**Zero insertion force burn-in socket for a 92-pin grid package**

**Who needs it and why**
- Test houses bake new chips under voltage for hours or days, so that weak ones fail early.
- Pressing a 92-pin package into ordinary sprung contacts bends pins. Operators need a socket, soldered to the burn-in board, that takes the package without force.

**Use**
- Opened and closed by hand, without tools, with 30 N at most.
- Stays open by itself while the operator handles the package, and stays closed in the oven.
- The package drops in and lifts out without pushing or pulling.
- 20,000 openings.

**Package (given)**
- Pitch 2.54 mm, all lines centred: rows of 13 at y ±16.51 and 12 at y ±13.97; columns of 11 at x ±15.24 and 10 at x ±13.97.
- 33 mm long in x.
- Pins 0.40 to 0.50 mm across, 3 to 5 mm long, within 0.125 mm of their places.
- A 19 mm square thermal block must reach the package's underside through the board.

**Board (given)**
- 1.6 mm thick, with plated holes of 0.9 to 1.0 mm on the package's pattern.
- Washed once after soldering.

**Electrical**
- 1 A per pin, 30 milliohms at most from pin to board.

**Environment**
- Air from −55 to 150 °C.

**Size and mass**
- Board area 80 x 75 mm at most, with everything that sticks out.
- In the oven, 15 mm at most above the board, without the package.
- 60 g at most.

**Service**
- A worn contact can be replaced while the socket stays on the board.

**Volume and cost**
- 2,000 a year.
- A middle-priced product: buyers pay for a custom pattern, but they fill whole boards with sockets.
- Processes and suppliers are open.

# The design

**Who holds the pin in the oven**

The brief pulls two ways. With the socket open, a pin must meet nothing. With it closed, 92 contacts must press hard enough for 1 A, for days at 150 °C. For gold on a clean pin I want at least 0.3 N each.

I could leave the contacts open at rest and have a slider push them shut. Then at least 92 x 0.3 = 28 N would rest on a plastic slider all through the bake, and any creep or stroke error would come off the contact force. I choose the reverse. Each contact is a fork that is closed at rest, and the slider only spreads it. Once the slider has gone back, the fork grips by its own spring. The price is a higher opening force, but that load is short and cold.

**The fork**

Neighbouring columns put contacts only 1.27 mm apart in y, so the fork is flat, 0.4 mm thick, and works in x. A stiff post stands in front and a slim arm behind. At rest the jaws are 0.10 mm apart. Taken as an even beam 0.37 mm wide and 8 mm long, the arm has a rate of 3 x 128,000 x (0.4 x 0.37³/12)/8³ = 1.27 N/mm. A 0.40 mm pin spreads it by 0.30 mm and feels 0.38 N; a 0.50 mm pin feels 0.51 N.

To open, a web of the slider pushes the arm at its knee, 5.6 mm above the floor. It travels 0.47 mm past first touch, and I estimate that yoke, shaft and base give 0.1 of that. The remaining 0.37 mm takes about 2.4 N. The arm tapers from 0.55 mm at the root to 0.35 mm at the waist, which keeps the stress even: at the waist 2.4 x 2.4/(0.4 x 0.35²/6) = 705 MPa. Phosphor bronze would relax at 150 °C. Mill-hardened beryllium copper holds its spring there and yields at 1,035 MPa or more.

Above the knee the arm swings on, so the jaw moves about 0.67 mm and the gap opens to about 0.77 mm.

**Moving 92 arms by hand**

All the forks together push back with 92 x 2.4 = 220 N. A slider pulled directly would need all of that, against the 30 N allowed. So a camshaft lies across the rear of the socket, with a lever at each end. Its eccentric runs in a yoke on the slider and drives it both ways, so no return spring is needed.

The throw is 0.95 mm. Over a 98° swing that ends 12° past the peak, the lift is 0.95 x (cos 12° − cos 86°) = 0.86 mm. The yoke's play of 0.20 and the saddles' play of 0.15 leave a stroke of 0.51 mm.

Past the peak, the arms' own load can turn the levers only towards two ribs that stop them, so the socket stays open. Laid down, the levers rest level. No cam load holds them there, so a curved spring washer behind each gives friction.

The effort is greatest about 20° before the peak, where the slider pushes with 203 N. With greased friction of 0.15 the torque is 203 x (0.95 x sin 20° + 0.15 x (3 + 2)) = 218 N·mm, or 13 N at 17 mm along the levers.

**A stroke that mouldings cannot hold**

The stroke sets both the gap and the arms' stress. I estimate that moulded faces alone would scatter it by 0.19 mm. At the short end the gap would be 0.67 x 0.28/0.47 + 0.10 = 0.50 mm, no more than the thickest pin. At the long end, with 0.02 mm more over the peak, the stress would be 705 x 0.68/0.47 = 1,020 MPa, practically at yield.

So the shaft's saddles and the yoke's cam slot are moulded with stock and then milled, each placed from the middle of the pin field within 0.03 mm. I estimate a scatter of 0.09 mm then. That gives a gap of about 0.6 mm at one end, and 870 MPa and some 275 N at the other. Strip tolerances may bring the stress to 930 MPa.

**Stacking the heights**

The contacts stand on a floor 2.3 mm above the board. The slider's top is at 7.9 mm and the cover's top at 13.0 mm. With the slider down on its rails, a 5 mm pin therefore ends 0.1 mm above it, though the slider's 0.2 mm of upward play could close that gap. The cover's rails must therefore reach more than 0.1 mm lower, which isn't in the model yet. A 3 mm pin still reaches 0.6 mm past the arm's jaw.

The cover's holes are 0.8 mm wide and 1.0 mm long, with 1.2 mm lead-ins. The extra length lets the arms move the package forward to the posts. Grooves under the cover keep the fork tips within 0.06 mm of the holes' middle line.

**Making it at 2,000 a year**

Base, slider and cover are injection moulded in PPS-GF40, which bears the oven and fills thin webs. Milling 92 stepped seats only 0.43 mm wide into every base would be far too slow. All three draw straight from the mould, as the saddles are open upward and the yoke downward.

The volume means 184,000 contacts a year, enough for a progressive die. The jaws are staggered in height, so that a punch can pass between them although a pin finds a gap of only 0.10 mm.

The camshaft is 303 stainless. The ground 6 mm bar is itself the cam, and 4 mm journals are turned off centre. They reach 0.95 + 2 = 2.95 mm from the bar's axis, just inside it.

The levers are moulded in white PEI and cross-drilled. I buy six M2 x 8 countersunk screws, two 3 x 6 coiled pins and the two spring washers.

**Putting it together**

1. Press the contacts into the base, arms to the rear.
2. Grease the shaft and lay it in its saddles, turned to shut.
3. Stand a rectangular plug in the base's window and press the slider down over it. The plug lines each web up with the mouth of its fork, and the yoke drops over the cam.
4. Fit the cover by its two pegs and drive the screws. It keeps the slider down and caps the saddles.
5. Add washers and levers, and press in the coiled pins. Each pin wedges its lever on the shaft.

**Check against the brief**

- Hand force, 30 N: met by calculation when greased, at 13 N on the nominal stroke. Not shown when dry: about 28 N with a guessed friction of 0.3 and the longest stroke, but without strip tolerances. That sum must be completed and the friction measured; if it passes 30 N, the levers must grow longer.
- Stays open: met, 12° past the peak. Stays closed: by washer friction, to be tested under vibration.
- No force on the package: missed at the worst place. A 0.50 mm pin with 0.125 mm of error each way needs 0.75 mm. The nominal gap just gives that; at 0.6 mm a misplaced thick pin brushes an arm. Before release the forks must grow taller, with knees and slider raised to match, within the 1.85 mm of height still free, and the cam must drive the slider farther, so that the gap is at least 0.75 mm on the shortest stroke too, with grip, stress and hand force still in bounds. The model does not have these changes yet: it still has the shorter forks and the smaller slider travel.
- 20,000 openings: not shown. The arms reach about 740 MPa each time the cam passes its peak, and up to 930 MPa at the worst tolerances. Their fatigue life at 930 MPa must be worked out first, then tested.
- Thermal block, 19 mm: met. The clear opening is 21.2 mm at its narrowest, with the levers up.
- 1 A and 30 milliohms: to be tested. Arm and tail alone come to about 6 milliohms.
- −55 to 150 °C: the materials suit it. I estimate 0.30 N for the thinnest fork on the thinnest pin when hot; to be tested.
- Board and wash: tails of 0.6 x 0.4 mm, 0.72 across the corners, enter 0.9 mm holes. The washing gap is 0.8 mm, but only 0.3 mm under the pin field, so washing is to be tested.
- Area, 80 x 75 mm: met, 71.7 x 64.6 mm over the lowered levers.
- Height, 15 mm: met, 13.15 mm over the raised arrow.
- Mass, 60 g: met by estimate, 48 g (mouldings 32, shaft 10, contacts 5, the rest under 2).
- Service: met. Six screws, and any board screws through the corner holes, free the cover, slider and shaft; one contact is then unsoldered and pulled up.
- Cost: not costed.

Three more weak spots stay open. The pin pattern is symmetric and the socket has no key, so only the arrow helps the operator to place pin 1. A chip turned round could be ruined, so the cover needs a key or a pin 1 mark, and the buyer must say what the package offers for it. Until it is soldered in, the base's floor gives more, and the gap may fall to about 0.55 mm, so no package should go in before then. And the contact seats are heavily pressed at their edges while the socket is open, though only when cold. That pressure is still to be worked out for the longest stroke, and the seats deepened if the PPS can't bear it.

design.py (build123d, millimetres) builds the pieces and their assembly, and ends with product, the parts list, where each made piece names the folder of its shop programs. Its other words: bodies: what moves as one, the first standing still; joins: how the copies of a body hold; joints: a tree, each at 0 in the pose drawn; holds_by: the pair that keeps a setting, or hand, or load; flexible: thin and springy; stops: copies that meet at the end of a range; followers: pushed along until they touch; order: each copy with the way it comes from, and how far; show: about six seconds of the product at work; stands: false if it is held, hung or bolted down; mounted: what a wall, door or bench holds; pushed: stays until it is moved on; bends: pressed aside as the other moves; part_of: the larger machine; yearly: how many are made in a year; spec: the ratings, loads, sizes and flows of such a product; tolerances: datums, sizes and fits that matter, by piece.

FILE: design.py
"""Zero insertion force burn-in socket for a custom 92-pin grid array.

The fork contacts are normally closed. Raised, the levers turn a cam past its peak, and it draws a slider
whose webs spread the forks. Laid down, they send the slider back the way of the arrow, clear of the forks:
each then grips its pin by its own spring, and cam and slider go through the oven without load.
"""
from math import cos, radians, sin, tan

from build123d import *


# Pin field: 2.54 pitch, but on no standard grid, as the outer rows are staggered in x only.
# Package: 33 wide in x; pins 0.40 to 0.50 across and 3 to 5 long, within 0.125 of their places.
PITCH = 2.54
RING = 12  # pins along a side of the inner ring
PIN_HOLE, PIN_LEAD_IN = 0.8, 1.2
PIN_HOLE_L = 1  # lets the arms move the package over to the posts
FIELD = 35  # pads under cover and base
DRAFT = 0.5
PLAY = 0.2  # running play at moulded faces
STOCK = 0.2  # moulded onto saddles and cam slot, which are milled to their places from the pin field

# Base: origin under the middle of the pin field, on the board
LENGTH, WIDTH, BASE_H, CORNER_R = 62.4, 50.8, 11.4, 0.4
BODY_X = 3.4
FOOT, FOOT_H = 5, 0.8
FLOOR, INNER_WINDOW = 1.5, (22, 23)
SEAT, SEAT_STEP, SEAT_PLAY = 2, 1, 0.03
MOUTH_W, MOUTH_DEPTH, MOUTH_ANGLE = 0.85, 0.4, 30  # lead-ins for the contacts in base and slider
WALL, BOSS, BOSS_R = 2, 5, 1
RAIL_L, RAIL_W, RAIL_Y = 36, 1, 18.5
RIB_X, RIB_W, RIB_OUT = 17.25, 4.5, 2.6
CORE_L, CORE_W, CORE_Y, CORE_DEPTH = 2.4, 1.8, 25.7, 9.5
HOLE_X, HOLE_Y, SIDE_SCREW_X = 28.7, 22.9, 9.5
MOUNT_HOLE = 2.6  # clears M2 and 2-56 board screws
TAP_DEPTH, TAP_DRILL, PILOT_D, PILOT_DEPTH = 7.5, 1.6, 1.5, 9
PEG_D, PEG_L, PEG_HOLE = 1.9, 3, 2
SHAFT_X, SHAFT_Z = 24.9, 6
FLOOR_Z = FOOT_H + FLOOR

# Cover and its ISO 7046 M2 x 8 screws
COVER_T, WINDOW, LIP_H = 1.6, 24.4, 0.6
ROOF, CELL_FROM, CELL_TO, CELL_TAPER = 1, -1.3, 1.4, 8
ARROW_X, ARROW_L, ARROW_W, ARROW_HEAD, ARROW_H = 16.6, 5.4, 1.8, 1.8, 0.15
SCREW_D, SCREW_L, SCREW_PITCH, HEAD_D, HEAD_H = 2, 8, 0.4, 3.8, 1.2
CROSS_L, CROSS_W, CROSS_DEPTH, CROSS_ANGLE = 1.9, 0.5, 1.1, 120
SCREW_HOLE, SEAT_D, SCREW_SUNK = 2.2, 4.2, 0.3
HEAD_RIM = HEAD_H - (HEAD_D - SCREW_D) / 2

# Contact: x from the pin's axis, heights from the shoulders that sit on the base's floor.
# The jaws are staggered, so that a punch passes between them, yet a pin finds a gap of only 0.1.
# Shut, they pinch by their own spring, whatever the slider's error. Open, the web at the knee spreads them to 0.77.
STRIP = 0.4  # beryllium copper C17200, mill-hardened TM08, yields at 1035 MPa or more
TAIL_W, TAIL_OUT, TAIL_TAPER = 0.6, 3.5, 0.25  # for IPC-2222 plated holes of 0.9 to 1.0 in a 1.6 board
SHANK_W, NECK_W, SHANK_GRIP, BARB, BARB_H, RAMP = 1.6, 1.2, 0.04, 0.03, -1.3, 0.2
POST_BACK, POST_ROOT, POST_THROAT, POST_R = -1.1, (-0.15, -0.2), -0.7, 0.15
ARM_W = 0.35  # as slim as a die can trim it
ARM_BACK, ARM_ROOT, ARM_R, HEEL_R, WAIST_H, WAIST_R = 0.95, (0.4, 0.3), 0.6, 1, 3.2, 4  # tapered for even stress
KNEE_X, KNEE_H = 0.3, 5.6
POST_JAW, POST_TIP, ARM_JAW, ARM_TIP, TIP_H = (-0.37, 9.1), -0.6, (-0.32, 8.4), 0.15, 9.5
TIP_BACK, TIP_LAND = 0.42, 0.2  # the open arm stays clear of the next post
KNEE_PUSH = 0.47  # of which the yoke, the shaft and the seats give 0.1

# Slider: its top stays under the longest pins; a web stands in each fork, and the openings are measured from it
SLIDER_T = 2
SLIDER_Z = FLOOR_Z + KNEE_H - SLIDER_T
SLIDER_FRONT, SLIDER_W = -19, 40.5
OPENING_FROM, OPENING_L, OPENING_W, WEB, WEB_TAPER = -1.8, 3.15, 0.6, 0.5, 3
CAM_SLOT, END_ROOM, JOURNAL_SLOT, CHEEK, YOKE_DOWN, YOKE_R = 6.25, 0.6, 5.6, 2, 2.5, 3
YOKE_UP = BASE_H - PLAY - SLIDER_Z

LEVER_ANGLE, OPEN_ANGLE, SHUT_ANGLE = 53, 98, 0
LEVER_L, LEVER_R, LEVER_T, LEVER_TAPER, TIP_R, EDGE_R = 19, 5.2, 6, 5, 3.2, 0.4
LEVER_Y, HUB_R, HUB_L = 26.3, 4.7, 0.3
DOWEL_D, DOWEL_AT, BAIL_AT = 3, 3.2, 9.6
DOWEL_L, DOWEL_WALL, DOWEL_SUNK, SLIP = 6, 0.4, 0.5, 0.03
DOWEL_GRIP = 0.04
WASHER_BORE, WASHER_D, WASHER_T = 4.3, 8, 0.15  # friction springs behind the hubs
WALL_Y = WIDTH / 2 - (SHAFT_Z - FOOT_H) * tan(radians(DRAFT))
WASHER_H = LEVER_Y - HUB_L - WALL_Y  # 0.35 less than free, which gives 6 N

# Camshaft, greased: it lifts 0.86; less the play of yoke and saddles, it drives the slider 0.51
CAM_D, CAM_L, CAM_ROOM, THROW, PAST_PEAK = 6, 30, 0.3, 0.95, 12
JOURNAL_D, SADDLE_W, SHAFT_L, END_CHAMFER = 4, 4.15, 62, 0.2
TONGUE_SLOT, TONGUE_H = 4.3, BASE_H - SHAFT_Z - SADDLE_W / 2
FLAT_AT, FLAT_L, RUN_OUT_R = 1, 5.2, 1.5
CAM_LEAD = PAST_PEAK - OPEN_ANGLE  # from the levers to the throw
CAM_X, CAM_OPEN_X, CAM_SHUT_X = (SHAFT_X + THROW * cos(radians(angle + CAM_LEAD))
                                 for angle in (LEVER_ANGLE, OPEN_ANGLE, SHUT_ANGLE))

# The spread arms take up all play: the cam lies on the rear cheek, the journals on the saddles' front flanks
SADDLE_X = SHAFT_X + (SADDLE_W - JOURNAL_D) / 2
YOKE_X = CAM_X - PLAY / 2
WEB_X = KNEE_X + KNEE_PUSH + CAM_X - CAM_OPEN_X - WEB / 2
CAM_RISE = THROW * sin(radians(PAST_PEAK))
CHEEK_L, CHEEK_TOP = CAM_L + 2 * END_ROOM, SHAFT_Z - SLIDER_Z + CAM_RISE + CAM_ROOM


def grid(step_x, step_y, count_x, count_y, x=0):
    return [(x + step_x * (i - (count_x - 1) / 2), step_y * (j - (count_y - 1) / 2))
            for j in range(count_y) for i in range(count_x)]


PIN_ROWS = grid(PITCH, (RING + 1) * PITCH, RING + 1, 2) + grid(PITCH, (RING - 1) * PITCH, RING, 2)
PIN_COLUMNS = grid(RING * PITCH, PITCH, 2, RING - 1) + grid((RING - 1) * PITCH, PITCH, 2, RING - 2)
PINS = PIN_ROWS + PIN_COLUMNS
CORNERS = grid(2 * HOLE_X, 2 * HOLE_Y, 2, 2, BODY_X)
END_SCREWS = grid(2 * HOLE_X, 0, 2, 1, BODY_X)
SCREWS = END_SCREWS + grid(2 * SIDE_SCREW_X, 2 * HOLE_Y, 2, 2, BODY_X)
RIBS = grid(0, WIDTH, 1, 2, RIB_X)
RESTS = grid(0, WIDTH, 1, 2, BODY_X + (LENGTH - RIB_W) / 2)
RAILS = grid(0, 2 * RAIL_Y, 1, 2)
PEGS = grid(0, 2 * HOLE_Y, 1, 2, BODY_X)
SADDLE_BOSSES = grid(0, 2 * HOLE_Y, 1, 2, SHAFT_X - JOURNAL_D / 2)


def contact_seat():
    with BuildPart() as seat:  # stepped, so that the barbs pass the upper land untouched
        for width, depth in ((SHANK_W, SEAT_STEP), (NECK_W, SEAT)):
            Box(width - SHANK_GRIP, STRIP + SEAT_PLAY, depth, align=(Align.CENTER, Align.CENTER, Align.MAX))
        with BuildSketch(Plane.YZ):  # lead-in
            Trapezoid(MOUTH_W, MOUTH_DEPTH, 90 + MOUTH_ANGLE, align=(Align.CENTER, Align.MAX))
        extrude(amount=(SHANK_W - SHANK_GRIP) / 2, both=True)
    return seat.part


def base_moulding():
    seat = contact_seat()
    shut_flank = Plane((SHAFT_X, 0, SHAFT_Z), z_dir=Vector(0, 0, 1).rotate(Axis.Y, -SHUT_ANGLE - LEVER_TAPER)).offset(-LEVER_R)
    with BuildPart() as base:
        with BuildSketch():  # rests, sloped so that the shut levers lie flat on them
            with Locations(RESTS):
                RectangleRounded(RIB_W, 2 * RIB_OUT, CORNER_R)
        extrude(amount=SHAFT_Z)
        split(bisect_by=shut_flank, keep=Keep.BOTTOM)
        with BuildSketch(Plane.XY.offset(FOOT_H)) as plan:
            with Locations((BODY_X, 0)):
                Rectangle(LENGTH, WIDTH)
            with Locations(RIBS):  # stops for the open levers
                Rectangle(RIB_W, 2 * RIB_OUT)
            fillet(plan.vertices(), CORNER_R)
        extrude(amount=BASE_H - FOOT_H, taper=DRAFT)
        with BuildSketch():  # the feet leave a gap for washing the board
            with Locations(CORNERS + END_SCREWS):
                Rectangle(FOOT, FOOT)
            with Locations(RIBS):
                Rectangle(RIB_W, 2 * RIB_OUT)
            add(plan.sketch_local, mode=Mode.INTERSECT)
        extrude(amount=FOOT_H)
        with BuildSketch():  # the ribs are cored from below
            with Locations(grid(0, 2 * CORE_Y, 1, 2, RIB_X)):
                SlotOverall(CORE_L, CORE_W, rotation=90)
        extrude(amount=CORE_DEPTH, taper=DRAFT, mode=Mode.SUBTRACT)
        with BuildSketch(Plane.XY.offset(BASE_H)) as tray:
            with Locations((BODY_X, 0)):
                Rectangle(LENGTH - 2 * WALL, WIDTH - 2 * WALL)
            with Locations(CORNERS + SCREWS + PEGS + SADDLE_BOSSES):  # the side bosses guide the slider
                Rectangle(BOSS, BOSS, mode=Mode.SUBTRACT)
            fillet(tray.vertices(), BOSS_R)
        extrude(amount=FLOOR_Z - BASE_H, taper=DRAFT, mode=Mode.SUBTRACT)
        with BuildSketch(Plane.XY.offset(FLOOR_Z)):  # rails under the slider
            with Locations(RAILS):
                SlotOverall(RAIL_L, RAIL_W)
        extrude(amount=SLIDER_Z - FLOOR_Z, taper=DRAFT)
        fillet(base.edges().filter_by_position(Axis.Z, FLOOR_Z - PLAY, FLOOR_Z + PLAY), CORNER_R)
        with BuildSketch(Plane.XY.offset(FOOT_H)):  # a pad deepens the contacts' seats
            RectangleRounded(FIELD, FIELD + 2 * RAIL_W, BOSS_R)
        extrude(amount=FLOOR - SEAT, taper=DRAFT)
        with BuildSketch(Plane.XY.offset(FLOOR_Z)):
            RectangleRounded(*INNER_WINDOW, CORNER_R)
        extrude(amount=-FLOOR_Z, taper=DRAFT, mode=Mode.SUBTRACT)
        with Locations((0, 0, FLOOR_Z)), Locations(PINS):
            add(seat, mode=Mode.SUBTRACT)
        with BuildSketch(Plane.XZ):  # trough under the cam
            with Locations((SHAFT_X, SHAFT_Z)):
                Circle(CAM_D / 2 + THROW + CAM_ROOM)
        extrude(amount=CAM_L / 2 + END_ROOM, both=True, mode=Mode.SUBTRACT)
        with BuildSketch(Plane.XZ):  # saddles for the camshaft
            with Locations((SADDLE_X, SHAFT_Z)):
                width, rise = SADDLE_W - 2 * STOCK, BASE_H - SHAFT_Z
                Circle(width / 2)
                Trapezoid(width + 2 * rise * tan(radians(DRAFT)), rise, 90 + DRAFT, align=(Align.CENTER, Align.MIN))
        extrude(amount=WIDTH / 2, both=True, mode=Mode.SUBTRACT)
        with BuildSketch(Plane.XY.offset(BASE_H)):
            with Locations(CORNERS):
                Circle(MOUNT_HOLE / 2)
        extrude(amount=-BASE_H, taper=DRAFT, mode=Mode.SUBTRACT)
        with BuildSketch(Plane.XY.offset(BASE_H)):
            with Locations(SCREWS):
                Circle(PILOT_D / 2)
            with Locations(PEGS[0]):  # a hole and a slot for the cover's pegs
                Circle(PEG_HOLE / 2)
            with Locations(PEGS[1]):
                SlotCenterToCenter(PLAY, PEG_HOLE, rotation=90)
        extrude(amount=-PILOT_DEPTH, taper=DRAFT, mode=Mode.SUBTRACT)
    return base.part


def make_base():
    with BuildPart() as base:
        add(base_moulding())
        with BuildSketch(Plane.XZ):  # the saddles as milled, wider where the cover's tongues enter
            with Locations((SADDLE_X, BASE_H)):
                SlotCenterToCenter(2 * (BASE_H - SHAFT_Z), SADDLE_W, rotation=90)
                SlotCenterToCenter(2 * TONGUE_H, TONGUE_SLOT, rotation=90)
        extrude(amount=WIDTH / 2, both=True, mode=Mode.SUBTRACT)
        with Locations((0, 0, BASE_H)), Locations(SCREWS):
            Hole(TAP_DRILL / 2, PILOT_DEPTH)
            Hole(SCREW_D / 2, TAP_DEPTH)
    return base.part


def contact_cell():
    with BuildPart() as cell:
        with BuildSketch(Plane.YZ.offset(CELL_FROM)):  # the groove keeps both jaws in line with the hole
            with Locations((0, -LIP_H)):
                Trapezoid(PIN_HOLE, LIP_H + COVER_T - ROOF, 90 - CELL_TAPER, align=(Align.CENTER, Align.MIN))
        extrude(amount=CELL_TO - CELL_FROM)
        with BuildSketch():
            SlotOverall(PIN_HOLE_L, PIN_HOLE)
        extrude(amount=COVER_T, both=True)
        with Locations((0, 0, COVER_T)):  # lead-in
            Cone(0, PIN_LEAD_IN / 2, PIN_LEAD_IN / 2, align=(Align.CENTER, Align.CENTER, Align.MAX))
    return cell.part


def make_cover():
    cell = contact_cell()
    with BuildPart() as cover:
        with BuildSketch():
            with Locations((BODY_X, 0)):
                RectangleRounded(LENGTH, WIDTH, CORNER_R)
        extrude(amount=COVER_T, taper=DRAFT)
        with BuildSketch():  # pad round the window
            RectangleRounded(FIELD, FIELD + 2 * RAIL_W, CORNER_R)
        extrude(amount=-LIP_H, taper=DRAFT)
        with BuildSketch():  # rails that keep the slider down
            with Locations(RAILS):
                SlotOverall(RAIL_L, RAIL_W)
        extrude(amount=SLIDER_Z + SLIDER_T + PLAY - BASE_H, taper=DRAFT)
        with BuildSketch():  # tongues cap the saddles
            with Locations(grid(0, WIDTH - WALL, 1, 2, SADDLE_X)):
                RectangleRounded(JOURNAL_D, WALL - PLAY, CORNER_R)
        extrude(amount=-TONGUE_H, taper=DRAFT)
        with BuildSketch():  # the pegs enter the base before the forks enter their grooves
            with Locations(PEGS):
                Circle(PEG_D / 2)
        extrude(amount=-PEG_L, taper=DRAFT)
        with BuildSketch(Plane.XY.offset(-LIP_H)):
            Rectangle(WINDOW, WINDOW)
        extrude(amount=COVER_T + LIP_H, taper=DRAFT, mode=Mode.SUBTRACT)
        top = Plane.XY.offset(COVER_T)
        with BuildSketch(top):  # the arrow shows the way in which the contacts shut
            with Locations((ARROW_X, 0)):
                Polygon((0, 0), (ARROW_HEAD, -ARROW_HEAD), (ARROW_HEAD, ARROW_HEAD), align=None)
            with Locations((ARROW_X + ARROW_HEAD, 0)):
                Rectangle(ARROW_L - ARROW_HEAD, ARROW_W, align=(Align.MIN, Align.CENTER))
        extrude(amount=ARROW_H)
        seat_depth = SCREW_SUNK + HEAD_RIM - (SEAT_D - HEAD_D) / 2
        with Locations(top.offset(-seat_depth)), Locations(SCREWS):
            CounterSinkHole(SCREW_HOLE / 2, SEAT_D / 2, counter_sink_angle=90)
        with Locations(top), Locations(CORNERS):
            Hole(MOUNT_HOLE / 2)
        with Locations(PINS):
            add(cell, mode=Mode.SUBTRACT)
    return cover.part


def arch(width, length, reach, stock=0):
    with BuildPart() as room:
        with BuildSketch(Plane.XY.offset(-YOKE_DOWN)):
            with Locations((YOKE_X - CAM_SLOT / 2 + stock, 0)):
                Rectangle(width - 2 * stock, length, align=(Align.MIN, Align.CENTER))
        extrude(amount=YOKE_DOWN + SHAFT_Z - SLIDER_Z + reach + CAM_ROOM - stock, taper=DRAFT)
        fillet(room.edges().filter_by(Axis.Y).group_by(Axis.Z)[-1], reach - PLAY - stock)
    return room.part


def cam_channel():
    # High over the cam; low over the journals, where the yoke gets its stiffness
    ends = arch(JOURNAL_SLOT, WIDTH, JOURNAL_D / 2) - arch(JOURNAL_SLOT, CHEEK_L, JOURNAL_D / 2)
    return arch(CAM_SLOT, CHEEK_L, CAM_D / 2 + CAM_RISE, STOCK) + ends


def cam_slot():
    with BuildPart() as slot:  # finished with a ball mill of the cam's size
        with Locations((YOKE_X, 0, CHEEK_TOP)):
            Box(PLAY, CHEEK_L, YOKE_UP, align=(Align.CENTER, Align.CENTER, Align.MAX))
        offset(amount=CAM_D / 2)
    return slot.part


def fork_opening():
    with BuildPart() as opening:  # with a lead-in for the fork's tips
        with BuildSketch():
            with Locations((OPENING_FROM, 0)):
                Rectangle(OPENING_L, OPENING_W, align=(Align.MIN, Align.CENTER))
        extrude(amount=SLIDER_T, taper=DRAFT)
        with BuildSketch(Plane.YZ.offset(OPENING_FROM)):
            Trapezoid(MOUTH_W, MOUTH_DEPTH, 90 - MOUTH_ANGLE, align=(Align.CENTER, Align.MIN))
        extrude(amount=OPENING_L)
    return opening.part


def fork_web():
    with BuildPart() as web:  # a wedge: it enters between the jaws, and spreads the arm by its upper edge
        with BuildSketch(Plane.XZ):
            Trapezoid(WEB, SLIDER_T, 90 + WEB_TAPER, align=(Align.CENTER, Align.MIN))
        extrude(amount=MOUTH_W / 2, both=True)
    return web.part


def slider_moulding():
    channel, opening, web = cam_channel(), fork_opening(), fork_web()
    with BuildPart() as slider:
        with BuildSketch():
            with Locations((SLIDER_FRONT, 0)):
                RectangleRounded(YOKE_X - SLIDER_FRONT, SLIDER_W, CORNER_R, align=(Align.MIN, Align.CENTER))
        extrude(amount=SLIDER_T, taper=DRAFT)
        with BuildSketch() as yoke:  # the cam drives it both ways
            with Locations((YOKE_X, 0)):
                Rectangle(CAM_SLOT + 2 * CHEEK, SLIDER_W)
        extrude(amount=YOKE_UP, taper=DRAFT)
        extrude(yoke.sketch, amount=-YOKE_DOWN, taper=DRAFT)
        fillet(slider.edges().filter_by(Axis.Y).group_by(Axis.Z)[-1], YOKE_R)
        add(channel, mode=Mode.SUBTRACT)
        with BuildSketch(Plane.XY.offset(YOKE_UP)):  # clears the boss of the rear screw
            with Locations(END_SCREWS[1]):
                RectangleRounded(2 * BOSS, BOSS + 2 * END_ROOM, BOSS_R)
        extrude(amount=-YOKE_UP - YOKE_DOWN, mode=Mode.SUBTRACT)
        with BuildSketch():  # a plug through this window and the base's pilots the webs between the tips
            with Locations((WEB_X - (POST_TIP + ARM_TIP) / 2, 0)):
                RectangleRounded(*INNER_WINDOW, CORNER_R)
        extrude(amount=SLIDER_T, taper=DRAFT, mode=Mode.SUBTRACT)
        with Locations((WEB_X, 0)), Locations(PINS):
            add(opening, mode=Mode.SUBTRACT)
            add(web)
    return slider.part


def make_slider():
    with BuildPart() as slider:
        add(slider_moulding())
        add(cam_slot(), mode=Mode.SUBTRACT)
    return slider.part


def contact_edges():
    """Corners (x, y) or (x, y, radius), unbent: down the post's side, up the arm's side, and round the crotch."""
    tail_end = -FLOOR_Z - TAIL_OUT
    shank = [(TAIL_W / 3, tail_end), (TAIL_W / 2, tail_end + TAIL_TAPER), (TAIL_W / 2, -SEAT - TAIL_TAPER),
             (NECK_W / 2, -SEAT), (NECK_W / 2, BARB_H - RAMP), (NECK_W / 2 + BARB, BARB_H), (NECK_W / 2, BARB_H),
             (NECK_W / 2, -SEAT_STEP), (SHANK_W / 2, RAMP - SEAT_STEP), (SHANK_W / 2, 0)]
    post = [(POST_TIP - ARM_W, TIP_H), (POST_BACK, ARM_JAW[1]), (POST_BACK, 0)]
    arm = [(ARM_BACK - ARM_W, WAIST_H, WAIST_R), (KNEE_X, KNEE_H), (*ARM_JAW, ARM_R), (ARM_TIP, TIP_H)]
    back = [(x + ARM_W, *rest) for x, *rest in arm[:-1]] + [(TIP_BACK, TIP_H - TIP_LAND), (TIP_BACK, TIP_H)]
    crotch = [(*ARM_ROOT, HEEL_R), (*POST_ROOT, POST_R), (POST_THROAT, ARM_JAW[1]), (*POST_JAW, POST_R), (POST_TIP, TIP_H)]
    return post + [(-x, y) for x, y in shank[::-1]], shank + [(ARM_BACK, 0)] + back, arm[::-1] + crotch


def make_contact():
    corners = sum(contact_edges(), [])
    with BuildPart() as contact:
        with BuildSketch() as fork:
            Polygon(*[corner[:2] for corner in corners], align=None)
            for x, y, radius in (corner for corner in corners if len(corner) == 3):
                fillet(fork.vertices().sort_by_distance((x, y, 0))[0], radius)
        extrude(amount=STRIP / 2, both=True)
    return contact.part


def make_camshaft():
    """Axis along z; x points along the levers."""
    with BuildPart() as shaft:
        Cylinder(JOURNAL_D / 2, SHAFT_L)
        chamfer(shaft.edges().filter_by(GeomType.CIRCLE), END_CHAMFER)
        with PolarLocations(THROW, 1, CAM_LEAD):
            Cylinder(CAM_D / 2, CAM_L)
        with BuildSketch(Plane.XZ):  # at each end a driving flat, and a notch in which the dowel wedges it tight
            with Locations(grid(0, SHAFT_L, 1, 2, -FLAT_AT)):
                RectangleRounded(JOURNAL_D, 2 * (FLAT_L + RUN_OUT_R), RUN_OUT_R, align=(Align.MAX, Align.CENTER))
            with Locations(grid(0, 2 * LEVER_Y + LEVER_T, 1, 2, DOWEL_AT)):
                Circle(DOWEL_D / 2)
        extrude(amount=JOURNAL_D, both=True, mode=Mode.SUBTRACT)
    return shaft.part


def lever_bore():
    with BuildPart() as bore:  # blind, with a flat that drives the shaft
        with BuildSketch(Plane.XY.offset(-HUB_L)):
            Circle((JOURNAL_D + SLIP) / 2)
            with Locations((-FLAT_AT, 0)):
                Rectangle(JOURNAL_D, JOURNAL_D, align=(Align.MAX, Align.CENTER), mode=Mode.SUBTRACT)
        extrude(amount=SHAFT_L / 2 - LEVER_Y + HUB_L)
    return bore.part


def lever_moulding():
    """Paddle along x on z = 0, hub below."""
    flank = Vector(0, LEVER_R).rotate(Axis.Z, -LEVER_TAPER)
    tip = flank.Y - (LEVER_L - flank.X) * tan(radians(LEVER_TAPER))
    with BuildPart() as lever:
        with BuildSketch() as paddle:
            with BuildLine():
                sides = Polyline((flank.X, -flank.Y), (LEVER_L, -tip), (LEVER_L, tip), flank)
                ThreePointArc(sides @ 1, (-LEVER_R, 0), sides @ 0)
            make_face()
            fillet(paddle.vertices().group_by(Axis.X)[-1], TIP_R)
        extrude(amount=LEVER_T, taper=DRAFT)
        fillet(lever.faces().filter_by(Plane.XY).edges(), EDGE_R)
        with BuildSketch():
            Circle(HUB_R)
        extrude(amount=-HUB_L)
        add(lever_bore(), mode=Mode.SUBTRACT)
    return lever.part


def make_lever():
    with BuildPart() as lever:
        add(lever_moulding())
        with BuildSketch(Plane.XZ):  # holes for the dowel, and for a bail if one is wanted
            with Locations((DOWEL_AT, LEVER_T / 2), (BAIL_AT, LEVER_T / 2)):
                Circle(DOWEL_D / 2)
        extrude(amount=LEVER_R, both=True, mode=Mode.SUBTRACT)
    return lever.part


def make_screw():
    with BuildPart() as screw:
        with BuildSketch(Plane.XZ):
            Polygon((0, 0), (0, -SCREW_L), (SCREW_D / 2, -SCREW_L), (SCREW_D / 2, -HEAD_H),
                    (HEAD_D / 2, -HEAD_RIM), (HEAD_D / 2, 0), align=None)
        revolve(axis=Axis.Z)
        with BuildSketch(Plane.XZ, Plane.YZ):  # cross recess
            Trapezoid(CROSS_L, CROSS_DEPTH, CROSS_ANGLE, align=(Align.CENTER, Align.MAX))
        extrude(amount=CROSS_W / 2, both=True, mode=Mode.SUBTRACT)
    return screw.part


def make_dowel():
    with BuildPart() as dowel:
        with BuildSketch():
            Circle((DOWEL_D + DOWEL_GRIP) / 2)
            Circle(DOWEL_D / 2 - DOWEL_WALL, mode=Mode.SUBTRACT)
        extrude(amount=DOWEL_L)
    return dowel.part


def make_washer():
    """Curved as fitted: its ends lie on z = 0."""
    with BuildPart() as washer:
        with BuildSketch(Plane.XZ):
            with BuildLine():
                under, over = (ThreePointArc((-WASHER_D / 2, z), (0, z + WASHER_H - WASHER_T), (WASHER_D / 2, z)) for z in (0, WASHER_T))
                Line(under @ 0, over @ 0)
                Line(under @ 1, over @ 1)
            make_face()
        extrude(amount=WASHER_D, both=True)
        Cylinder(WASHER_D / 2, WASHER_D, mode=Mode.INTERSECT)
        Hole(WASHER_BORE / 2)
    return washer.part


# Assembly: the tails end at z = 0, and the feet stand on the board at TAIL_OUT
AXIS = Vector(SHAFT_X, 0, TAIL_OUT + SHAFT_Z)
COVER_Z = TAIL_OUT + BASE_H
ALONG = Vector(1, 0, 0).rotate(Axis.Y, -LEVER_ANGLE)
ACROSS = ALONG.rotate(Axis.Y, -90)
NEAR, FAR = Vector(0, -1, 0), Vector(0, 1, 0)

if __name__ == "__main__":
    contact, lever, screw, dowel, washer = make_contact(), make_lever(), make_screw(), make_dowel(), make_washer()
    dowel_end = AXIS + ALONG * DOWEL_AT - ACROSS * (DOWEL_L / 2 + DOWEL_SUNK)
    assembly = Compound(children=[
        Location((0, 0, TAIL_OUT)) * make_base(),  # Base-1
        *[Location((x, y, TAIL_OUT + FLOOR_Z), (90, 0, 0)) * contact for x, y in PINS],  # Contact
        Location(Plane(AXIS, ALONG, NEAR)) * make_camshaft(),  # Camshaft-1
        Location((0, 0, TAIL_OUT + SLIDER_Z)) * make_slider(),  # Slider-1
        Location((0, 0, COVER_Z)) * make_cover(),  # Cover-1
        *[Location((x, y, COVER_Z + COVER_T - SCREW_SUNK)) * screw for x, y in SCREWS],  # Screw
        *[Location(Plane(AXIS + side * WALL_Y, (1, 0, 0), side)) * washer for side in (NEAR, FAR)],  # Spring washer
        *[Location(Plane(AXIS + side * LEVER_Y, ALONG, side)) * lever for side in (NEAR, FAR)],  # Lever
        *[Location(Plane(dowel_end + side * (LEVER_Y + LEVER_T / 2), ALONG, ACROSS)) * dowel for side in (NEAR, FAR)],  # Dowel
    ])

CONTACTS = [f"Contact-{n + 1}" for n in range(len(PINS))]
PLACE = 0.03  # saddles from the middle seat and cheek from the middle web: with the throw, they set how far the forks open
OUTER_ROW = (RING + 1) * PITCH / 2
OPEN, SHUT = LEVER_ANGLE - OPEN_ANGLE, LEVER_ANGLE - SHUT_ANGLE
product = {
    "name": "Pin grid array burn-in socket, 92 contacts, zero insertion force",
    "yearly": 2000,
    "pieces": {
        "Base": {"folder": "base", "material": "PPS-GF40", "finish": "black plastic"},
        "Cover": {"folder": "cover", "material": "PPS-GF40", "finish": "black plastic"},
        "Slider": {"folder": "slider", "material": "PPS-GF40", "finish": "black plastic"},
        "Contact": {"folder": "contact", "material": "beryllium copper", "finish": "gold", "flexible": True},
        "Camshaft": {"folder": "camshaft", "material": "stainless steel 303", "finish": "stainless steel"},
        "Lever": {"folder": "lever", "material": "PEI", "finish": "#f1ede0 plastic"},
        "Screw": {"bought": "countersunk cross recess screw ISO 7046 M2 x 8, A2", "material": "stainless steel 304",
                  "finish": "stainless steel", "grams": 0.2,
                  "threads": [{"male": True, "d": SCREW_D, "pitch": SCREW_PITCH, "from": [0, 0, -HEAD_H], "to": [0, 0, -SCREW_L]}]},
        "Dowel": {"bought": "coiled pin ISO 8751 3 x 6, light duty, stainless", "material": "stainless steel 304",
                  "finish": "stainless steel", "grams": 0.15},
        "Spring washer": {"bought": "curved spring washer 4.3 x 8 x 0.15, free height 1.0", "material": "stainless spring steel 301",
                          "finish": "stainless steel", "grams": 0.04, "flexible": True},
    },
    "bodies": {"frame": ["Base-1"], "levers": ["Camshaft-1", "Lever-1", "Lever-2", "Dowel-1", "Dowel-2"], "slider": ["Slider-1"]},
    "joins": [*[[name, "Base-1", "press"] for name in CONTACTS],  # barbed, and down to both shoulders
              *[[f"Dowel-{n}", f"Lever-{n}", "press"] for n in (1, 2)]],
    "joints": [
        # Open, the arms' load on the cam leans the levers on the ribs; shut, the washers keep them on their rests
        {"name": "shut", "type": "hinge", "on": "frame", "moves": "levers", "at": AXIS, "axis": FAR, "range": [OPEN, SHUT],
         "holds_by": ["Spring washer-1", "Lever-1"]},
        # The range is the cam's whole lift, play included
        {"name": "slide", "type": "slide", "on": "frame", "moves": "slider", "at": [0, 0, TAIL_OUT + SLIDER_Z],
         "axis": [-1, 0, 0], "range": [YOKE_X - SHAFT_X - THROW, YOKE_X - CAM_SHUT_X]},
    ],
    "stops": [{"joint": "shut", "at": end, "between": ["Lever-1", "Base-1"]} for end in (OPEN, SHUT)],
    # The cam drives both ways; while they are bent, the arms also push the slider back
    "followers": [{"joint": "slide", "between": ["Slider-1", "Camshaft-1"], "pushed": True}],
    "bends": [[name, "Slider-1"] for name in CONTACTS],
    "order": [  # the slider goes on with the cam turned shut, where the arms are clear
        {"put": ["Base-1"]},
        *[{"put": copies, "from": [0, 0, 1], "travel": 20}
          for copies in (CONTACTS, ["Camshaft-1"], ["Slider-1"], ["Cover-1"], [f"Screw-{n + 1}" for n in range(len(SCREWS))])],
        *[{"put": [f"{piece}-{n}"], "from": side, "travel": 10} for n, side in ((1, NEAR), (2, FAR)) for piece in ("Spring washer", "Lever")],
        {"put": ["Dowel-1", "Dowel-2"], "from": ACROSS, "travel": 15},
    ],
    "show": [{"move": {"shut": end}, "seconds": 1.5} for end in (OPEN, SHUT, OPEN, 0)],
    # Corner screws hold the base to the board; each contact is also soldered into it
    "stands": False, "mounted": ["Base-1"], "part_of": "burn-in board",
    "tolerances": {
        "Base": {"datums": [[RIB_X, WIDTH / 2, BASE_H], [(SHANK_GRIP - SHANK_W) / 2, OUTER_ROW, FLOOR_Z - SEAT_STEP / 2], [0, WALL_Y, SHAFT_Z]],
                 "features": [{"at": [SADDLE_X - SADDLE_W / 2, y, SHAFT_Z + PLAY], "place": PLACE} for y in (-HOLE_Y, HOLE_Y)]},
        "Slider": {"datums": [[0, RAIL_Y, 0], [WEB_X + WEB / 2, OUTER_ROW, SLIDER_T - PLAY], [0, SLIDER_W / 2, PLAY]],
                   "features": [{"at": [CAM_X + CAM_D / 2, y, 0], "place": PLACE} for y in (-CAM_L / 2, CAM_L / 2)]},
        "Camshaft": {"features": [{"at": Vector(THROW, 0, 0).rotate(Axis.Z, CAM_LEAD), "d": CAM_D, "size": "h8", "position": 0.05}]},
    },
    "spec": {
        "mates": [["Cover-1", "custom 92-pin PGA, 2.54 pitch", [0, 0, COVER_Z + COVER_T], [0, 0, 1]],
                  ["Base-1", "burn-in board drilled to the package's pattern", [0, 0, TAIL_OUT], [0, 0, -1]]],
        "range_c": [-55, 150], "grams": 48,
        "work": [{"drive": "shut", "by": "finger", "out": "slide", "travel": 0.5, "newtons": 280}],  # least stroke, most force
        "loads": [{"joint": "shut", "newtons": 30}],
    },
}
